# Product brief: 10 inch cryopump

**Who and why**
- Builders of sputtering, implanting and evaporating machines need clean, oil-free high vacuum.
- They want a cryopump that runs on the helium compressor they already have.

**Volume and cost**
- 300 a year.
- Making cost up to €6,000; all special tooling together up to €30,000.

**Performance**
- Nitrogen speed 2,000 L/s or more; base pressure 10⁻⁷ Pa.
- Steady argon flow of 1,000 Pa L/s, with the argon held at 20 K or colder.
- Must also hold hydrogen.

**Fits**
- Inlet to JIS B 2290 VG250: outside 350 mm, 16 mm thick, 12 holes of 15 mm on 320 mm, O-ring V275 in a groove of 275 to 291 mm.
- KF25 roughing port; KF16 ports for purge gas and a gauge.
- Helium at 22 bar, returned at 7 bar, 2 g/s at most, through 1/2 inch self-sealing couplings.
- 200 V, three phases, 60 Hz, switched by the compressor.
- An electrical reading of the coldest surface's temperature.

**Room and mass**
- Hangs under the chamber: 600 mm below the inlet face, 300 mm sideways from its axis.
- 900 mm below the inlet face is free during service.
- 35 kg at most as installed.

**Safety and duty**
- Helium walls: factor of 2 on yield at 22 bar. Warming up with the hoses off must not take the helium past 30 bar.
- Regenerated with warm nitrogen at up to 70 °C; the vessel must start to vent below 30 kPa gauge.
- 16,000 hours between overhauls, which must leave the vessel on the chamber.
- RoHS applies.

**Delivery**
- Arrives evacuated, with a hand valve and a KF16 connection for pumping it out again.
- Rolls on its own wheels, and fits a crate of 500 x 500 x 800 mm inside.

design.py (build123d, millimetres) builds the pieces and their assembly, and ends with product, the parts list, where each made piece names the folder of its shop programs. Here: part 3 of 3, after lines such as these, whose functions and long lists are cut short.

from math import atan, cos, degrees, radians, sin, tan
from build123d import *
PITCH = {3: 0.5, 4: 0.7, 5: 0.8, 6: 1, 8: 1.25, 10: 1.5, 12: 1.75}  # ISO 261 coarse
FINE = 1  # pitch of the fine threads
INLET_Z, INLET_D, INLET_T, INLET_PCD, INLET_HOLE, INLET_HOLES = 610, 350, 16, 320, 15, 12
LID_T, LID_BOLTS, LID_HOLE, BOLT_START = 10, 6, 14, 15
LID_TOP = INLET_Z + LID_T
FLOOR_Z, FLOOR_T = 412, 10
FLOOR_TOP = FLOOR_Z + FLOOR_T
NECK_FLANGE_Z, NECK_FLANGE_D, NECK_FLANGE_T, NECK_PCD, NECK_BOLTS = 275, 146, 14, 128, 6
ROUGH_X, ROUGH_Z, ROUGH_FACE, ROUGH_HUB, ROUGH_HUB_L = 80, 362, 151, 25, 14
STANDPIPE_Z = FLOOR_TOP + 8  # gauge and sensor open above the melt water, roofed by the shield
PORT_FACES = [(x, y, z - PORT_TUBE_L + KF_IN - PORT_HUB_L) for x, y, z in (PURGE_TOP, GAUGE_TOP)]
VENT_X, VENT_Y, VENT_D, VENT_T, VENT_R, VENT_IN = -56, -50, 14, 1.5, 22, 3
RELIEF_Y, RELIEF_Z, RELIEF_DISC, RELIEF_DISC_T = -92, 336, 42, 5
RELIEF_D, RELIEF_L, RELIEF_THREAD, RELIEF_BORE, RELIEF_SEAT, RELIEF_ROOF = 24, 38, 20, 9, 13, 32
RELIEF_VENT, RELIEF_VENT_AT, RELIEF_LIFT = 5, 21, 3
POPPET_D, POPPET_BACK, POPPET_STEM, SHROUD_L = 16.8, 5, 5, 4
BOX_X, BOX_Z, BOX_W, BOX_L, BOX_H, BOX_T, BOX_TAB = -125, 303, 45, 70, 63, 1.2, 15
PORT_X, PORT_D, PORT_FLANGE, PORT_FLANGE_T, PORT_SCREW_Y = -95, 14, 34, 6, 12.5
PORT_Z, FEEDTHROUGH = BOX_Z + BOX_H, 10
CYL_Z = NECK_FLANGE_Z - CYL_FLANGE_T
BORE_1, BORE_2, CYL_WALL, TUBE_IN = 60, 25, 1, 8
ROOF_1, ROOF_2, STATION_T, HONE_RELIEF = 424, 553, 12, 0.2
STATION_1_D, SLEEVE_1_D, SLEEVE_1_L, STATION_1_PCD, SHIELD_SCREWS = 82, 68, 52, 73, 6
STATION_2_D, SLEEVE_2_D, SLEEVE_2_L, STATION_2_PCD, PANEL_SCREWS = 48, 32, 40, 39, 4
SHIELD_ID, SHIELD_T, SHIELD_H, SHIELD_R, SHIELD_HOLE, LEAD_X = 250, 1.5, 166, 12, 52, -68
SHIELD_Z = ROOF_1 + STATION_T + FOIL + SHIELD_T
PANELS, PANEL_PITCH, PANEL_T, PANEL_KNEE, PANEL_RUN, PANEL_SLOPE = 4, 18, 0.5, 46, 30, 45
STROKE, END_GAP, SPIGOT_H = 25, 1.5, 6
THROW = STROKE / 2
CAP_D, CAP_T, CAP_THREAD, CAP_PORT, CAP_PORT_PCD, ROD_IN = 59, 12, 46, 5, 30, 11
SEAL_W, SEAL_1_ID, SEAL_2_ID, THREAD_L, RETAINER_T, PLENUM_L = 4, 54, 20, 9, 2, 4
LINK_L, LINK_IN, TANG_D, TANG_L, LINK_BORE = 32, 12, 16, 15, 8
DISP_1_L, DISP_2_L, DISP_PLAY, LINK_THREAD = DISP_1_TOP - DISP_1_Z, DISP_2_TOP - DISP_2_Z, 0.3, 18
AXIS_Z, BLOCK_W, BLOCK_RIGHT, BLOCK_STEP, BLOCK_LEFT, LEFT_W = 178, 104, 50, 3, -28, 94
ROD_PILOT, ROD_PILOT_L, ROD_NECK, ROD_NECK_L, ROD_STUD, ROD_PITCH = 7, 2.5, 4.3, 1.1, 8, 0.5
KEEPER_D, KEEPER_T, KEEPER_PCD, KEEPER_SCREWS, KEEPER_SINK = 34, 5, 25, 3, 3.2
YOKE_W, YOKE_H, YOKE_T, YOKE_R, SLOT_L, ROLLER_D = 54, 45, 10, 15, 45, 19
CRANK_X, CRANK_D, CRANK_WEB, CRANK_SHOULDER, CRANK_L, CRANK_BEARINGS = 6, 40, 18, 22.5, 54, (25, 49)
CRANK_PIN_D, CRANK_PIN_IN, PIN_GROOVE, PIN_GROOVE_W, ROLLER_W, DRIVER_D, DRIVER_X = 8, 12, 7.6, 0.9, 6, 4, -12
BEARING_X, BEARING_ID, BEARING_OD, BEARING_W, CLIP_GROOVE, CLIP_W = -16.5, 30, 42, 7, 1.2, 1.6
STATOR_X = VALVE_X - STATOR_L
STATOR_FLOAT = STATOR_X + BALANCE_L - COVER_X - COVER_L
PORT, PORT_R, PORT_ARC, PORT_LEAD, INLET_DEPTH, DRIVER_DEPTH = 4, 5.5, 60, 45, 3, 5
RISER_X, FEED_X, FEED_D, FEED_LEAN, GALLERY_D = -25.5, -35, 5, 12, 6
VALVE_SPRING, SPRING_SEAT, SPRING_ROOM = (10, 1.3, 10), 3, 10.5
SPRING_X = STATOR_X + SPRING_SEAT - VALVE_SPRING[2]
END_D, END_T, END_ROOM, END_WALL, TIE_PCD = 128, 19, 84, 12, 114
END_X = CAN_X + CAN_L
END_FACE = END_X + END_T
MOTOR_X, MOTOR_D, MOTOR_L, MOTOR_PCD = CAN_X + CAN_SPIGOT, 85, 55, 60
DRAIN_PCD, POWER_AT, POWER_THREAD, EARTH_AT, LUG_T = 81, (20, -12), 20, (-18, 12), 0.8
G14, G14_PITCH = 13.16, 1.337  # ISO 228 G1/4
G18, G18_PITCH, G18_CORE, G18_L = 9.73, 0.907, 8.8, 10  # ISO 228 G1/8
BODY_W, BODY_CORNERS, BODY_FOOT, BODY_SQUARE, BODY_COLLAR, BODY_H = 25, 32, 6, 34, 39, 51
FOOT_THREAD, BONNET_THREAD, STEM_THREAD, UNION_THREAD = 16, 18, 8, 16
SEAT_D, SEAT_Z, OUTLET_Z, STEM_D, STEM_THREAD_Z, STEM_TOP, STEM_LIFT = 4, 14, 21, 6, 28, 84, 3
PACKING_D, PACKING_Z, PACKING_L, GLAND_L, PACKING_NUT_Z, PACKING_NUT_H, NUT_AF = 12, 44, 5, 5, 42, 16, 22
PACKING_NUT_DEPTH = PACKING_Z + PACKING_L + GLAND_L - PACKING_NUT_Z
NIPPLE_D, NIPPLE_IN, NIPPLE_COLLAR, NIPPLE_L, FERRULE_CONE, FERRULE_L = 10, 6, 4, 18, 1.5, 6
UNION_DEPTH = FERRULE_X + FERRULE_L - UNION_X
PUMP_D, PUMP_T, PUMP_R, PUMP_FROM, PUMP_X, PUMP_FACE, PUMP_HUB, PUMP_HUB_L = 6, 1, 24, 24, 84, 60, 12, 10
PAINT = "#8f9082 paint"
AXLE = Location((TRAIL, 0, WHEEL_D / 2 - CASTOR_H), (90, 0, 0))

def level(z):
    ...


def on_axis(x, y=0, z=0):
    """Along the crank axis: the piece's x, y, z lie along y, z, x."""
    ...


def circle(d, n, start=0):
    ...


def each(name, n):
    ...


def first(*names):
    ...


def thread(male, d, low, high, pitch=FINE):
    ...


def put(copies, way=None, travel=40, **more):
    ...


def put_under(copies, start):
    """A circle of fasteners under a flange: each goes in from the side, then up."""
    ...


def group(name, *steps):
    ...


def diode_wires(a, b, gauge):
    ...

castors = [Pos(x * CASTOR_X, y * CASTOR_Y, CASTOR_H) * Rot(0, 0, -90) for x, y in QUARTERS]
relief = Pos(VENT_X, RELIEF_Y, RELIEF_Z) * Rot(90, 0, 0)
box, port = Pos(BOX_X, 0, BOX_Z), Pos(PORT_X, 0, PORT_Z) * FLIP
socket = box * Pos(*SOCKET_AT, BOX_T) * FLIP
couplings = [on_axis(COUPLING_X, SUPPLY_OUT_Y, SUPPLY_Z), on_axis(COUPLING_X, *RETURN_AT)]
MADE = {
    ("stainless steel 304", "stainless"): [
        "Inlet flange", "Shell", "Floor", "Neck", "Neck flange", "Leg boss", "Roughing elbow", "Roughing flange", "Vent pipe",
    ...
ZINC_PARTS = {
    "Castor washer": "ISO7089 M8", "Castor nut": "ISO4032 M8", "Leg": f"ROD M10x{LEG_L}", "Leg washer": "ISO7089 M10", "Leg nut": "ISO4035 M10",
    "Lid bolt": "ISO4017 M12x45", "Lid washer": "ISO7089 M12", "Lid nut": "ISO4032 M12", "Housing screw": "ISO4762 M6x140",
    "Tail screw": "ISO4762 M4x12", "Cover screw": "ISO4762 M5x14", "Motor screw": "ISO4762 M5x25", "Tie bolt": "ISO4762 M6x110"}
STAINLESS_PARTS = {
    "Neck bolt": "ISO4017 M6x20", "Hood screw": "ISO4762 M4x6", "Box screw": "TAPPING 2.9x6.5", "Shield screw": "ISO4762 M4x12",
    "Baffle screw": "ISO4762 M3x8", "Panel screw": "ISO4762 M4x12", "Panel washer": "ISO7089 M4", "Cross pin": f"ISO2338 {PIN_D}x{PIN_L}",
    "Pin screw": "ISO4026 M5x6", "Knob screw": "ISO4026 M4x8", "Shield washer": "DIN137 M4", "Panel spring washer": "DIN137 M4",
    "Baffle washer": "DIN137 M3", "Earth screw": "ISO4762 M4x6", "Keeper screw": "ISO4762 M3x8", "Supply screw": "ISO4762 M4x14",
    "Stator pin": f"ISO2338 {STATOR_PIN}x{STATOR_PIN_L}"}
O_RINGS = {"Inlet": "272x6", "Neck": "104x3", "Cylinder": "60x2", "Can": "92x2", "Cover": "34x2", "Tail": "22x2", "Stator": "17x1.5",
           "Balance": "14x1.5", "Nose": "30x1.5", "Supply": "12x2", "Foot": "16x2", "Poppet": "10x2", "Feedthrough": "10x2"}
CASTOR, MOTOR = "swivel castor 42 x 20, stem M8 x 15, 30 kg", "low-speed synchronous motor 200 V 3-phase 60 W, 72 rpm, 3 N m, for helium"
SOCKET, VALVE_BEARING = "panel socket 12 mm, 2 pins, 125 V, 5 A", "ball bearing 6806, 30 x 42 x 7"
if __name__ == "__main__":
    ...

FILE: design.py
    UNITS = {  # name as sold, material, finish, grams
        "Castor head": (CASTOR, "zinc steel", "zinc steel", 34),
        "Castor fork": (CASTOR, "zinc steel", "zinc steel", 45),
        "Castor wheel": (CASTOR, "rubber", "black rubber", 26),
        "Motor": (MOTOR, "steel", "blackened steel", 1900),
        "Motor shaft": (MOTOR, "steel", "steel", 55),
        "Valve inner ring": (VALVE_BEARING, "bearing steel 100Cr6", "steel", 10),
        "Valve outer ring": (VALVE_BEARING, "bearing steel 100Cr6", "steel", 16),
        "Circlip": ("snap ring for bores SB 42 x 1.5, groove 43.2 x 1.6", "spring steel", "steel", 3),
        "Roller circlip": ("shaft circlip DIN 471 8 x 0.8, groove 7.6 x 0.9", "spring steel", "blackened spring steel", 0.235),
        "Snout circlip": ("snap ring for bores SB 32 x 1.5, groove 33.2 x 1.6", "spring steel", "steel", 2.3),
        "Crank circlip": ("shaft circlip DIN 471 20 x 1.2, groove 19 x 1.3", "spring steel", "blackened spring steel", 1.31),
        "Crank key": ("parallel key DIN6885 A 3 x 3 x 16, steel C45", "steel C45", "steel", 1.08),
        "Helium relief valve": ("relief valve G1/8 for helium, opens at 26 bar, with bonded seal", "brass", "brass", 30),
        "Earth washer": ("toothed lock washer DIN 6797 A M4, 4.3 x 8 x 0.5", "stainless spring steel 301", "stainless", 0.12),
        "Yoke guide": ("PTFE slideway liner, strip 24 x 6 x 1.2", "PTFE slideway liner", "#3f6f66 plastic", 0.5),
        "Guide bush": ("wrapped composite bush 10 x 12 x 12", "mild steel strip with sintered bronze and PTFE lining", "tin-plated steel", 3),
        "Rod seal": ("spring-energised PTFE rod seal 10 x 16 x 4", "PTFE", "black plastic", 0.6),
        "First seal": ("step-cut PTFE piston ring with steel expander, 60 x 54 x 4", "PTFE", "black plastic", 5),
        "Second seal": ("step-cut PTFE piston ring with steel expander, 25 x 20 x 4", "PTFE", "black plastic", 1.6),
        "First regenerator": ("stack of phosphor bronze screens, 200 mesh, 45 x 77", "phosphor bronze", "bronze", 350),
        "Second regenerator": ("bed of bismuth shot 0.3 mm, 17 x 67", "bismuth", "grey", 90),
        "Felt pad": ("wool felt disc 17.5 x 2", "felt", "white", 0.15),
        "First retainer": ("porous sintered bronze filter disc 45 x 2", "sintered bronze", "bronze", 17),
        "Second retainer": ("porous sintered bronze filter disc 17 x 2", "sintered bronze", "bronze", 2.5),
        "Charcoal": ("activated charcoal granules laid in epoxy resin, 2 mm", "charcoal in cast epoxy resin", "black", 22),
        "Shield foil": ("indium foil 82 x 0.2", "indium", "tin", 4),
        "Panel foil": ("indium foil 48 x 0.2", "indium", "tin", 2.5),
        "Baffle foil": ("indium foil 10 x 0.2", "indium", "tin", 0.1),
        "Vent filter": ("wire mesh filter thimble 11 x 17", "stainless steel 304", "stainless", 1),
        "Temperature sensor": ("silicon diode temperature sensor, 10 uA, M3 stud", "copper", "gold", 1.5),
        "Feedthrough": ("vacuum feedthrough M10x1, 2 pins, 50 V, 1 A, with leads on the vacuum side", "stainless steel 304", "stainless", 16),
        "Sensor socket": (SOCKET, "zinc alloy, nickel plated", "nickel", 6),
        "Socket nut": ("panel nut M12x1", "brass, nickel plated", "nickel", 1),
        "Power socket": ("hermetic socket M20x1 with bonded seal, 4 pins, 250 V, 5 A, 30 bar", "stainless steel 304", "stainless", 45),
        "Purge plug": ("screw plug DIN908 M12x1.5 with captive FKM seal", "mild steel S235", PAINT, 13),
        "Feed plug": ("expanding sealing plug 5 x 6", "stainless steel 304", "stainless", 1),
        "Tube fitting": ("braze socket adapter G1/4 for 12 mm tube, with bonded seal", "stainless steel 316", "stainless", 30),
        "Helium coupling": ("self-sealing helium coupling, 1/2 inch male half, braze end", "stainless steel 304", "stainless", 140),
        "Dust cap": ("dust cap for 1/2 inch helium coupling", "HDPE", "black plastic", 4),
        "Ferrule": ("compression ferrule for 6 mm tube", "brass", "brass", 2)}
    for name, size, grams in ("Roughing", "KF25", (7.6, 3.8, 42)), *[(name, "KF16", (2.5, 2.6, 20)) for name in ("Pump out", "Port")]:
        UNITS |= {f"{name} ring": (f"centering ring {size}, stainless with FKM O-ring", "stainless steel 304", "stainless", grams[0]),
                  f"{name} seal": (f"centering ring {size}, stainless with FKM O-ring", "rubber FKM", "black rubber", grams[1]),
                  f"{name} blank": (f"KF blank flange {size}, stainless", "stainless steel 304", "stainless", grams[2]),
                  f"{name} clamp": (f"swing-bolt clamp for {size} flanges, two hinged halves", "aluminium", "aluminium", 23),
                  f"{name} clamp bolt": (f"swing-bolt clamp for {size} flanges, two hinged halves", "zinc steel", "zinc steel", 14)}
    THREADS = {
        "Castor head": [thread(True, 8, 0, 15, PITCH[8])],
        "Motor": [{**thread(False, 5, 0, 0, PITCH[5]), "from": at.position, "to": (at * level(11)).position} for at in circle(MOTOR_PCD, 4, 45)],
        "Temperature sensor": [thread(True, 3, 0, 6, PITCH[3])],
        "Feedthrough": [thread(True, FEEDTHROUGH, 0, -8)],
        "Sensor socket": [thread(True, 12, 0, 9.5)],
        "Socket nut": [thread(False, 12, 0, 2)],
        "Power socket": [thread(True, POWER_THREAD, 0, -10)],
        "Purge plug": [thread(True, 12, 0, -12, 1.5)],
        "Tube fitting": [thread(True, G14, 0, -10, G14_PITCH)],
        "Helium relief valve": [thread(True, G18, 0, -8, G18_PITCH)],
        "Helium coupling": [thread(True, 24, 30, 46, 1.27)],
        "Dust cap": [thread(False, 24, 32, 49, 1.27)],
        "Relief body": [thread(True, RELIEF_THREAD, RELIEF_DISC_T + 2, RELIEF_SEAT)],
        "Relief cap": [thread(False, RELIEF_THREAD, RELIEF_DISC_T, RELIEF_SEAT + 2)],
        "Displacer cap": [thread(True, CAP_THREAD, CAP_T + SEAL_W + 2, CAP_T + SEAL_W + THREAD_L)],
        "First displacer": [thread(False, CAP_THREAD, 0, THREAD_L + 2)],
        "Link": [thread(True, LINK_THREAD, LINK_L + SEAL_W + 2, LINK_L + SEAL_W + THREAD_L)],
        "Second displacer": [thread(False, LINK_THREAD, 0, THREAD_L + 2)],
        "Drive rod": [thread(True, 5, -ROD_PILOT_L - ROD_NECK_L, -ROD_STUD, ROD_PITCH)],
        "Tail rod": [thread(True, 5, -ROD_PILOT_L - ROD_NECK_L, -ROD_STUD, ROD_PITCH)],
        "Yoke": [{**thread(False, 5, 0, 0, ROD_PITCH), "from": [0, s * YOKE_H / 2, 0], "to": [0, s * (YOKE_H / 2 - ROD_STUD - 1), 0]} for s in (-1, 1)],
        "Lid": [thread(False, FOOT_THREAD, 0, -LID_T)],
        "Valve body": [thread(True, FOOT_THREAD, -1.5, -LID_T), thread(True, BONNET_THREAD, BODY_COLLAR + 2, BODY_H),
                       thread(False, STEM_THREAD, OUTLET_Z + 5, PACKING_Z)],
        "Valve stem": [thread(True, STEM_THREAD, STEM_THREAD_Z, PACKING_Z - STEM_LIFT)],
        "Packing nut": [thread(False, BONNET_THREAD, 0, PACKING_NUT_DEPTH - 1.6)],
        "Outlet nipple": [thread(True, UNION_THREAD, NIPPLE_COLLAR + 2, NIPPLE_L)],
        "Union nut": [thread(False, UNION_THREAD, 0, UNION_DEPTH - 2)]}

    pieces = {name: {"folder": name.lower().replace(" ", "_"), "material": material, "finish": finish}
              for (material, finish), names in MADE.items() for name in names}
    pieces |= {name: {"bought": size, "material": "zinc steel", "finish": "zinc steel"} for name, size in ZINC_PARTS.items()}
    pieces |= {name: {"bought": size, "material": "stainless steel 304", "finish": "stainless"} for name, size in STAINLESS_PARTS.items()}
    pieces |= {f"{name} O-ring": {"bought": f"ORING {size}", "material": "rubber FKM"} for name, size in O_RINGS.items()}
    pieces |= {f"{name} {ring} ring": {"bought": f"BEARING {size}"} for name, size in (("Roller", 698), ("Crank", 6804)) for ring in ("inner", "outer")}
    pieces |= {name: dict(zip(("bought", "material", "finish", "grams"), unit)) for name, unit in UNITS.items()}
    for name, threads in THREADS.items():
        pieces[name]["threads"] = threads
    pieces["Shield"]["inside"] = "black"
    for name in "Circlip", "Snout circlip", "Crank circlip", "Roller circlip", "Rod seal":
        pieces[name]["flexible"] = True
    pieces["Tie bolt"]["finish"] = pieces["Cover screw"]["finish"] = PAINT

    ABOVE, BELOW, RIGHT, LEFT, FRONT, BACK = [0, 0, 1], [0, 0, -1], [1, 0, 0], [-1, 0, 0], [0, -1, 0], [0, 1, 0]
    centre, crank_pin = [0, 0, AXIS_Z], [0, -THROW, AXIS_Z]
    warm_space = [RISER_X, 0, CYL_Z + SPIGOT_H + END_GAP / 2]
    louvres = [f"Louvre {n}-1" for n in "ABCDE"]

    product = {
        "name": "Ten inch cryopump on its shipping dolly",
        "yearly": 300,
        "pieces": pieces,
        "bodies": {
            "frame": ["Base-1"],
            "crank": [*first("Motor shaft", "Crank", "Crank pin", "Crank key", "Crank circlip", "Roller inner ring", "Roller circlip"),
                      *each("Crank inner ring", 2)],
            "roller": ["Roller outer ring-1"],
            "displacers": [*first("Yoke", "Drive rod", "Tail rod", "Displacer cap", "First seal", "First displacer", "First regenerator", "Link",
                                  "Second seal", "Second displacer", "Second regenerator"),
                           *each("First retainer", 2), *each("Second retainer", 2), *each("Felt pad", 2), *each("Cross pin", 2), *each("Pin screw", 2)],
            "rotor": first("Valve rotor", "Valve inner ring"),
            "stator": first("Valve stator", "Stator pin", "Stator O-ring", "Balance O-ring"),
            "poppet": first("Poppet", "Poppet shroud", "Poppet O-ring"),
            "stem": first("Valve stem", "Knob", "Knob screw"),
            **{f"{part} {n}": [f"Castor {part}-{n}"] for part in ("fork", "wheel") for n in range(1, 5)}},
        "joins": [
            # TIG welds
            *[[a, "Floor-1", "weld"] for a in first("Shell", "Neck", "Roughing elbow", "Vent pipe", "Sensor port") + each("Leg boss", 4)],
            *[[f"Port tube-{n}", b, "weld"] for n in (1, 2) for b in ("Floor-1", f"Port flange-{n}")],
            *[[*first(a, b), "weld"] for a, b in [("Inlet flange", "Shell"), ("Neck flange", "Neck"), ("Roughing flange", "Roughing elbow"),
                                                  ("Relief body", "Vent pipe"), ("Pump out flange", "Pump out tube")]],
            # vacuum furnace
            *[[*first(a, b), "braze"] for a, b in [("First tube", "Cylinder flange"), ("First station", "First tube"),
                                                   ("Second tube", "First station"), ("Second station", "Second tube")]],
            # solder Sn95Sb5, whose antimony stops tin pest in the cold; in a jig, before plating
            *[[a, "Shield-1", "solder"] for a in each("Bracket", 4)],
            *[[a, "Baffle cross-1", "solder"] for a in louvres],
            *[[a, "Panel carrier-1", "solder"] for a in each("Cold panel", PANELS)],
            # silver-brazed by torch, the couplings with their valves taken out
            ["Outlet nipple-1", "Valve body-1", "solder"],
            ["Helium coupling-1", "Supply tube-1", "solder"], ["Helium coupling-2", "Return tube-1", "solder"],
            ["Supply flange-1", "Supply tube-1", "solder"], ["Tube fitting-1", "Return tube-1", "solder"],
            # low-outgassing epoxy
            *[[a, b, "glue"] for a, b in zip(each("Charcoal", PANELS + 1), ["Top plate-1", *each("Cold panel", PANELS)])],
            *[[a, "Housing-1", "glue"] for a in each("Yoke guide", 2)],
            # thread locker
            *[[a, "Motor-1", "glue"] for a in each("Motor screw", 4)],
            *[[a, "Housing-1", "glue"] for a in each("Keeper screw", KEEPER_SCREWS)],
            *[[a, "Displacer cap-1", "glue"] for a in each("Pin screw", 2)],
            *[[*first(a, b), "glue"] for a, b in [("Drive rod", "Yoke"), ("Tail rod", "Yoke"),
                                                  ("Displacer cap", "First displacer"), ("Link", "Second displacer")]],
            # the feed plug is spread in its hole by a ball that is driven in
            *[[a, "Housing-1", "press"] for a in each("Guide bush", 2) + first("Feed plug")],
            *[[*first(a, b), "press"] for a, b in [("Crank pin", "Crank"), ("Roller inner ring", "Crank pin"), ("Valve inner ring", "Valve rotor"),
                                                   ("Stator pin", "Valve stator"), ("Cross pin", "Link"), ("Vent filter", "Vent pipe"),
                                                   ("Poppet shroud", "Poppet")]],
            *[[a, "Crank-1", "press"] for a in each("Crank inner ring", 2)],
            # the union nut swages the ferrule onto the tube
            ["Ferrule-1", "Pump out tube-1", "crimp"],
            *[[half, f"Port {part}-{i // 2 + 1}", "clamp"] for i, half in enumerate(each("Port clamp", 4)) for part in ("flange", "blank")],
            *[[half, f"{name} {part}-1", "clamp"] for name in ("Roughing", "Pump out") for half in each(f"{name} clamp", 2)
              for part in ("flange", "blank")]],
        "joints": [
            {"name": "crank", "type": "hinge", "on": "frame", "moves": "crank", "at": [CRANK_BEARINGS[0] + BEARING_W / 2, 0, AXIS_Z], "axis": RIGHT},
            {"name": "roller", "type": "hinge", "on": "crank", "moves": "roller", "at": crank_pin, "axis": RIGHT},
            {"name": "stroke", "type": "slide", "on": "frame", "moves": "displacers", "at": centre, "axis": ABOVE, "range": [-THROW, THROW]},
            {"name": "rotary valve", "type": "hinge", "on": "frame", "moves": "rotor", "at": [BEARING_X, 0, AXIS_Z], "axis": RIGHT},
            {"name": "stator float", "type": "slide", "on": "frame", "moves": "stator", "at": [RISER_X, 0, AXIS_Z], "axis": LEFT,
             "range": [0, STATOR_FLOAT]},
            # spring and vacuum squeeze the O-ring by a tenth, so the poppet rests 0.2 short of its metal stop
            {"name": "relief", "type": "slide", "on": "frame", "moves": "poppet", "at": (relief * level(RELIEF_ROOF)).position, "axis": FRONT,
             "range": [0, RELIEF_LIFT], "holds_by": "load"},
            {"name": "lid valve", "type": "screw", "on": "frame", "moves": "stem", "at": [0, 0, LID_TOP + STEM_THREAD_Z], "axis": ABOVE,
             "pitch": FINE, "range": [0, 360 * STEM_LIFT / FINE], "holds_by": first("Packing", "Valve stem")},
            *[{"name": f"swivel {n}", "type": "hinge", "on": "frame", "moves": f"fork {n}", "at": at.position, "axis": ABOVE}
              for n, at in enumerate(castors, 1)],
            *[{"name": f"wheel {n}", "type": "hinge", "on": f"fork {n}", "moves": f"wheel {n}", "at": (at * AXLE).position, "axis": RIGHT}
              for n, at in enumerate(castors, 1)]],
        "loops": [{"type": "slot", "between": ["displacers", "roller"], "at": crank_pin, "axis": RIGHT, "along": BACK},
                  {"type": "slot", "between": ["rotor", "crank"], "at": [DRIVER_X + 2, -THROW, AXIS_Z], "axis": RIGHT, "along": BACK}],
        "stops": [{"joint": "stator float", "at": 0, "between": first("Valve stator", "Valve rotor")},
                  {"joint": "stator float", "at": STATOR_FLOAT, "between": first("Valve stator", "Valve cover")},
                  {"joint": "relief", "at": 0, "between": first("Poppet", "Relief body")},
                  {"joint": "relief", "at": RELIEF_LIFT, "between": first("Poppet", "Relief cap")},
                  {"joint": "lid valve", "at": 0, "between": first("Valve stem", "Valve body")},
                  {"joint": "lid valve", "at": 360 * STEM_LIFT / FINE, "between": first("Valve stem", "Packing")}],
        "springs": [{"copy": "Relief spring-1", "from": ["poppet", (relief * level(RELIEF_SEAT + POPPET_BACK)).position],
                     "to": ["frame", (relief * level(RELIEF_ROOF)).position]},
                    {"copy": "Valve spring-1", "from": ["frame", [SPRING_X, 0, AXIS_Z]],
                     "to": ["stator", [STATOR_X + SPRING_SEAT, 0, AXIS_Z]]}],
        "rolls": {"along": BACK, "wheels": [[f"wheel {n}", f"Castor wheel-{n}"] for n in range(1, 5)]},
        "harnesses": [
            # the compressor switches and fuses the motor; U, V, W turn the crank right-handed about +x
            {"name": "Motor leads", "after": "Motor can-1",
             "ends": {"motor": {"on": "Motor-1", "by": "lead", "at": [MOTOR_X + MOTOR_L, -22, AXIS_Z + POWER_AT[1]], "out": RIGHT, "row": ABOVE},
                      "socket": {"on": "Power socket-1", "by": "solder", "at": on_axis(END_FACE - 10, *POWER_AT).position, "out": LEFT,
                                 "row": ABOVE, "pitch": 3}},
             "runs": [["motor", 80, [END_X - 3, 0, AXIS_Z - 34], "socket"]],
             "wires": [[net, f"motor.{pin}", f"socket.{pin}", f"AWG22 PTFE {colour}", 0.3]
                       for pin, (net, colour) in enumerate([("U", "red"), ("V", "white"), ("W", "black"), ("PE", "green-yellow")], 1)]},
            # shares the socket's earth pin with the motor's lead
            {"name": "Earth lead", "after": "Earth screw-1",
             "ends": {"socket": {"on": "Power socket-1", "by": "solder", "at": (on_axis(END_FACE - 10, *POWER_AT) * Pos(0, 7)).position, "out": LEFT},
                      "case": {"on": "Earth screw-1", "by": "ring M4", "at": on_axis(END_FACE - END_WALL, *EARTH_AT).position, "out": BACK, "row": LEFT}},
             "runs": [["socket", 50, "case"]],
             "wires": [["PE", "socket.1", "case.1", "AWG18 PTFE green-yellow"]]},
            # the wire in these leads is phosphor bronze
            {"name": "Sensor leads", "after": "Temperature sensor-1",
             "ends": {"diode": {"on": "Temperature sensor-1", "by": "solder", "at": [-STATION_2_PCD / 2, 0, ROOF_2 - 5], "out": BELOW, "row": BACK},
                      "port": {"on": "Feedthrough-1", "by": "lead", "at": (port * level(-8)).position, "out": ABOVE, "row": BACK, "pitch": 3}},
             # epoxy anchors the leads; shield and second station take the heat that they carry in
             "holds": {"station": {"by": "glue", "on": "Second station-1", "at": [-SLEEVE_2_D / 2 - 0.6, 0, ROOF_2 - 28], "along": BELOW},
                       "tube": {"by": "glue", "on": "Second tube-1", "at": [-BORE_2 / 2 - CYL_WALL - 0.6, 0, SHIELD_Z + 25], "along": BELOW},
                       "shield": {"by": "glue", "on": "Shield-1", "at": [LEAD_X + 15, 0, SHIELD_Z + 0.6], "along": LEFT}},
             # under the shield they hang in a drip loop
             "runs": [["diode", 28, "station", 80, "tube", 60, "shield", 125, [LEAD_X, 0, SHIELD_Z - 1], [LEAD_X - 9, 0, FLOOR_TOP + 3],
                       [PORT_X + 4, 0, STANDPIPE_Z + 3], [PORT_X, 0, FLOOR_TOP], "port"]],
             "wires": diode_wires("diode", "port", 36)},
            {"name": "Box leads", "after": "Hood screw-1",
             "ends": {"port": {"on": "Feedthrough-1", "by": "solder", "at": (port * level(13)).position, "out": BELOW, "row": RIGHT, "pitch": 4},
                      "socket": {"on": "Sensor socket-1", "by": "solder", "at": (socket * level(-10)).position, "out": ABOVE, "row": RIGHT,
                                 "pitch": 5.4}},
             "runs": [["port", 90, [PORT_X, 20, BOX_Z + 25], "socket"]],
             "wires": diode_wires("port", "socket", 30)}],
        "order": [
            group("roughing port", put("Roughing elbow-1"), put("Roughing flange-1", RIGHT)),
            group("vent", put("Vent pipe-1"), put("Relief body-1", FRONT)),
            *[group(name, put(f"Port tube-{n}"), put(f"Port flange-{n}", BELOW)) for n, name in ((1, "purge port"), (2, "gauge port"))],
            group("vessel", put("Floor-1"), put("Neck-1", BELOW), put(each("Leg boss", 4), BELOW), put("@roughing port", BELOW), put("@vent", BELOW),
                  put("@purge port", BELOW), put("@gauge port", BELOW), put("Sensor port-1", BELOW), put("Neck flange-1", BELOW),
                  put("Shell-1", ABOVE), put("Inlet flange-1", ABOVE), put("Vent filter-1", ABOVE)),
            group("cylinder", put("Cylinder flange-1"), *[put(a, ABOVE) for a in first("First tube", "First station", "Second tube", "Second station")]),
            group("shield", put("Shield-1"), put(each("Bracket", 4), ABOVE)),
            group("baffle", put("Baffle cross-1"), *[put(a, BELOW) for a in reversed(louvres)]),
            group("top plate", put("Top plate-1"), put("Charcoal-1", in_place="poured")),
            group("array", put("Panel carrier-1"), *[put(a, BELOW, 100) for a in each("Cold panel", PANELS)],
                  put(each("Charcoal", PANELS + 1)[1:], in_place="poured")),
            group("link", put("Link-1"), put("Second seal-1", ABOVE)),
            # the bismuth shot is poured in loose
            group("second stage", put("Second displacer-1"),
                  *[put(a, BELOW, 100) for a in ("Second retainer-1", "Felt pad-1", "Second regenerator-1", "Felt pad-2", "Second retainer-2", "@link")]),
            group("cap", put("Displacer cap-1"), put("First seal-1", ABOVE)),
            group("displacers", put("First displacer-1"),
                  *[put(a, BELOW, 100) for a in ("First retainer-1", "First regenerator-1", "First retainer-2", "@cap")],
                  put("@second stage", ABOVE), put("Cross pin-1", FRONT, 60)),
            group("rotor", put("Valve rotor-1"), put(first("Valve inner ring", "Valve outer ring"), RIGHT)),
            group("stator", put("Valve stator-1"), put("Stator pin-1", BELOW), put("Balance O-ring-1", LEFT), put("Stator O-ring-1", RIGHT)),
            group("cover", put("Valve cover-1"), put("Cover O-ring-1", RIGHT), put("Nose O-ring-1", RIGHT)),
            group("crank", put("Crank-1"), put("Crank pin-1", LEFT), put(first("Crank inner ring", "Crank outer ring"), RIGHT),
                  put(first("Roller inner ring", "Roller outer ring"), LEFT), put("Roller circlip-1", LEFT)),
            group("keyed motor", put(first("Motor", "Motor shaft")), put("Crank key-1", BACK)),
            group("motor", put("Motor plate-1"), put("Snout circlip-1", LEFT), put("Snout circlip-2", RIGHT), put("@crank", LEFT),
                  put(["Crank inner ring-2", "Crank outer ring-2"], RIGHT), put("Crank circlip-1", RIGHT), put("@keyed motor", RIGHT),
                  put(each("Motor screw", 4), LEFT, 80), put("Can O-ring-1", LEFT, 80), put("Can O-ring-2", RIGHT, 80)),
            group("end cap", put("End cap-1"), put("Power socket-1", RIGHT), put("Earth washer-1", LEFT), put("Earth screw-1", LEFT),
                  put("Can O-ring-3", LEFT)),
            group("supply line", put("Supply tube-1"), put("Supply flange-1", LEFT), put("Helium coupling-1", RIGHT), put("Supply O-ring-1", LEFT)),
            group("return line", put("Return tube-1"), put("Tube fitting-1", LEFT), put("Helium coupling-2", RIGHT)),
            group("poppet", put("Poppet-1"), put("Poppet O-ring-1", BACK), put("Poppet shroud-1", BACK)),
            group("tray", put("Box tray-1"), put("Sensor socket-1", path=[[0, 0, 15], [0, -40, 0]]), put("Socket nut-1", BELOW)),
            group("pump-out line", put("Pump out tube-1"), put("Pump out flange-1", ABOVE), put("Union nut-1", LEFT), put("Ferrule-1", LEFT)),
            group("lid valve", put("Valve body-1"), put("Outlet nipple-1", RIGHT),
                  *[put(a, ABOVE, 60) for a in first("Valve stem", "Packing", "Packing gland", "Packing nut", "Knob")],
                  put("Knob screw-1", FRONT), put("Foot O-ring-1", BELOW)),
            group("dolly", put("Base-1"), *[put([f"Castor {part}-{n}" for part in ("head", "fork", "wheel")], BELOW) for n in range(1, 5)],
                  put(each("Castor washer", 4), ABOVE), put(each("Castor nut", 4), ABOVE)),
            # cold head
            put("Housing-1"), put("Guide bush-1", ABOVE), put("Guide bush-2", BELOW), put("Helium relief valve-1", BACK),
            put("Feed plug-1", [0, sin(radians(FEED_LEAN)), cos(radians(FEED_LEAN))]), put("Purge plug-1", FRONT),
            *[put(a, RIGHT, 80) for a in (each("Yoke guide", 2), "@rotor", "Circlip-1", "Yoke-1")],
            put("Drive rod-1", ABOVE, 100), put("Rod seal-1", ABOVE, 50), put("Keeper-1", ABOVE, 50), put(each("Keeper screw", KEEPER_SCREWS), ABOVE),
            put("Tail rod-1", BELOW, 60), put("Tail O-ring-1", BELOW), put("Tail cap-1", BELOW), put(each("Tail screw", 4), BELOW),
            put("@supply line", RIGHT), put(each("Supply screw", 2), RIGHT, 20),
            # the rotor is turned through the open valve bore until its slot takes the crank pin
            put("@motor", RIGHT, 80), put("Motor can-1", RIGHT, 80), put("@end cap", RIGHT), put(each("Tie bolt", 4), RIGHT, 130),
            put("@stator", LEFT), put("Valve spring-1", LEFT), put("@cover", LEFT), put(each("Cover screw", 4), LEFT),
            put("@return line", RIGHT), put(each("Dust cap", 2), RIGHT),
            put("Cylinder O-ring-1", ABOVE), put("@displacers", ABOVE), put("Cross pin-2", FRONT, 60), put("Pin screw-1", FRONT),
            put("Pin screw-2", BACK), put("@cylinder", ABOVE, 320), put(each("Housing screw", 4), BELOW, 160),
            # pump; the cold head goes in and comes out charged
            put("Neck O-ring-1", ABOVE, 300), put("@vessel", ABOVE, 320),
            put("Neck bolt-1", path=[[0, 0, -26], [0, -60, 0]]), *put_under(each("Neck bolt", NECK_BOLTS), 0)[1:],
            put("Feedthrough O-ring-1", BELOW), put("Feedthrough-1", BELOW),
            *[put(a, ABOVE, 200) for a in ("Shield foil-1", "@shield", each("Shield washer", SHIELD_SCREWS), each("Shield screw", SHIELD_SCREWS))],
            put("Temperature sensor-1", path=[[0, 0, -10], [-20, 0, 0], [0, 0, 100]]),
            *[put(a, ABOVE, 160) for a in ("Panel foil-1", "@array", "Panel foil-2", "@top plate", each("Panel washer", PANEL_SCREWS),
                                           each("Panel spring washer", PANEL_SCREWS), each("Panel screw", PANEL_SCREWS),
                                           each("Baffle foil", 4), "@baffle", each("Baffle washer", 4), each("Baffle screw", 4))],
            put("@poppet", FRONT), put("Relief spring-1", FRONT), put("Relief cap-1", FRONT),
            put("Box hood-1", BELOW), put(each("Hood screw", 2), BELOW, 80), put("@tray", BELOW, 80),
            put("Box screw-1", ABOVE, 12), put(["Box screw-2", "Box screw-3"], FRONT, 12), put(["Box screw-4", "Box screw-5"], BACK, 12),
            put(first("Roughing ring", "Roughing seal"), RIGHT), put("Roughing blank-1", RIGHT),

            # each KF clamp swings shut on its hinge as one unit
            put("Roughing clamp-1", ABOVE, 30), put("Roughing clamp-2", BELOW, 30), put("Roughing clamp bolt-1", FRONT),
            *[put([f"Port ring-{n}", f"Port seal-{n}"], BELOW, 20) for n in (1, 2)], put(each("Port blank", 2), BELOW, 20),
            put(each("Port clamp", 4)[::2], RIGHT, 25), put(each("Port clamp", 4)[1::2], LEFT, 25), put(each("Port clamp bolt", 2), BACK),
            # for shipping only: lid and dolly come off when the pump is installed
            *[put(a, ABOVE, 60) for a in ("Inlet O-ring-1", "Lid-1", each("Lid washer", LID_BOLTS), each("Lid bolt", LID_BOLTS), "@lid valve")],
            *put_under(each("Lid washer", 2 * LID_BOLTS)[LID_BOLTS:], BOLT_START), *put_under(each("Lid nut", LID_BOLTS), BOLT_START),
            put("@pump-out line", RIGHT), put(first("Pump out ring", "Pump out seal"), ABOVE), put("Pump out blank-1", ABOVE),
            put("Pump out clamp-1", BACK), put("Pump out clamp-2", FRONT), put("Pump out clamp bolt-1", RIGHT),
            *[put(a, BELOW) for a in (each("Leg", 4), each("Leg nut", 4), each("Leg washer", 4), "@dolly",
                                      each("Leg washer", 8)[4:], each("Leg nut", 8)[4:])]],
        "show": [{"move": {"roll": 150}, "seconds": 1}, {"move": {"lid valve": 1080}, "seconds": 1}, {"move": {"lid valve": 0}, "seconds": 1},
                 {"move": {"crank": 1080}, "seconds": 2.5, "steady": True}, {"move": {"relief": RELIEF_LIFT}, "seconds": 0.4},
                 {"move": {"relief": 0}, "seconds": 0.4}],
        "spec": {
            "mates": [["Inlet flange-1", f"PCD {INLET_PCD}", [0, 0, INLET_Z], ABOVE],
                      ["Roughing flange-1", "KF25 flange", [ROUGH_FACE, 0, ROUGH_Z], RIGHT],
                      *[[a, "KF16 flange", face, BELOW] for a, face in zip(each("Port flange", 2), PORT_FACES)],
                      ["Pump out flange-1", "KF16 flange", [PUMP_X, 0, LID_TOP + PUMP_FACE], ABOVE]],
            "vacuum": first("Inlet flange", "Shell", "Floor", "Neck", "Neck flange", "Roughing elbow", "Roughing flange", "Vent pipe", "Relief body",
                            "Sensor port", "Cylinder flange", "First tube", "First station", "Second tube", "Second station", "Shield", "Poppet",
                            "Baffle cross", "Panel carrier", "Top plate")
            + louvres + each("Bracket", 4) + each("Cold panel", PANELS) + each("Port tube", 2) + each("Port flange", 2),
            "mbar": 1e-9, "bake_c": 70, "bar": 22, "range_c": [-263, 70], "rpm": 72, "volts": 200, "watts": 60,
            # of the motor's 3 N m the stroke takes 1.9 and the valve's face 0.4 to 0.8
            "work": [{"drive": "crank", "by": "motor", "out": "stroke", "travel": STROKE, "newtons": 150, "rated": 3000}],
            "loads": [*[{"in": a, "bar": 22} for a in first("First tube", "Second tube", "Motor can", "Supply tube")],
                      {"joint": "crank", "newton_metres": 3}],
            "flows": [
                {"of": "helium", "bar": 22, "in": (couplings[0] * level(20)).position, "out": warm_space, "bore": 3,
                 "open": {"crank": 360 - PORT_LEAD}, "shut": {"crank": 180 - PORT_LEAD}},
                {"of": "helium", "bar": 7, "in": warm_space, "out": (couplings[1] * level(20)).position, "bore": 3,
                 "open": {"crank": 180 - PORT_LEAD}, "shut": {"crank": 360 - PORT_LEAD}},
                {"of": "nitrogen", "bar": 0.21, "in": [VENT_X, VENT_Y, FLOOR_Z], "bore": 1,
                 "out": (relief * Pos(0, RELIEF_D / 2 - 1, RELIEF_VENT_AT)).position, "open": {"relief": RELIEF_LIFT}, "shut": {"relief": 0}},
                {"of": "nitrogen", "bar": 1, "in": [PUMP_X, 0, LID_TOP + PUMP_FACE - 4], "out": [0, 0, INLET_Z + 1], "bore": 0.8,
                 "open": {"lid valve": 1080}, "shut": {"lid valve": 0}}]}}
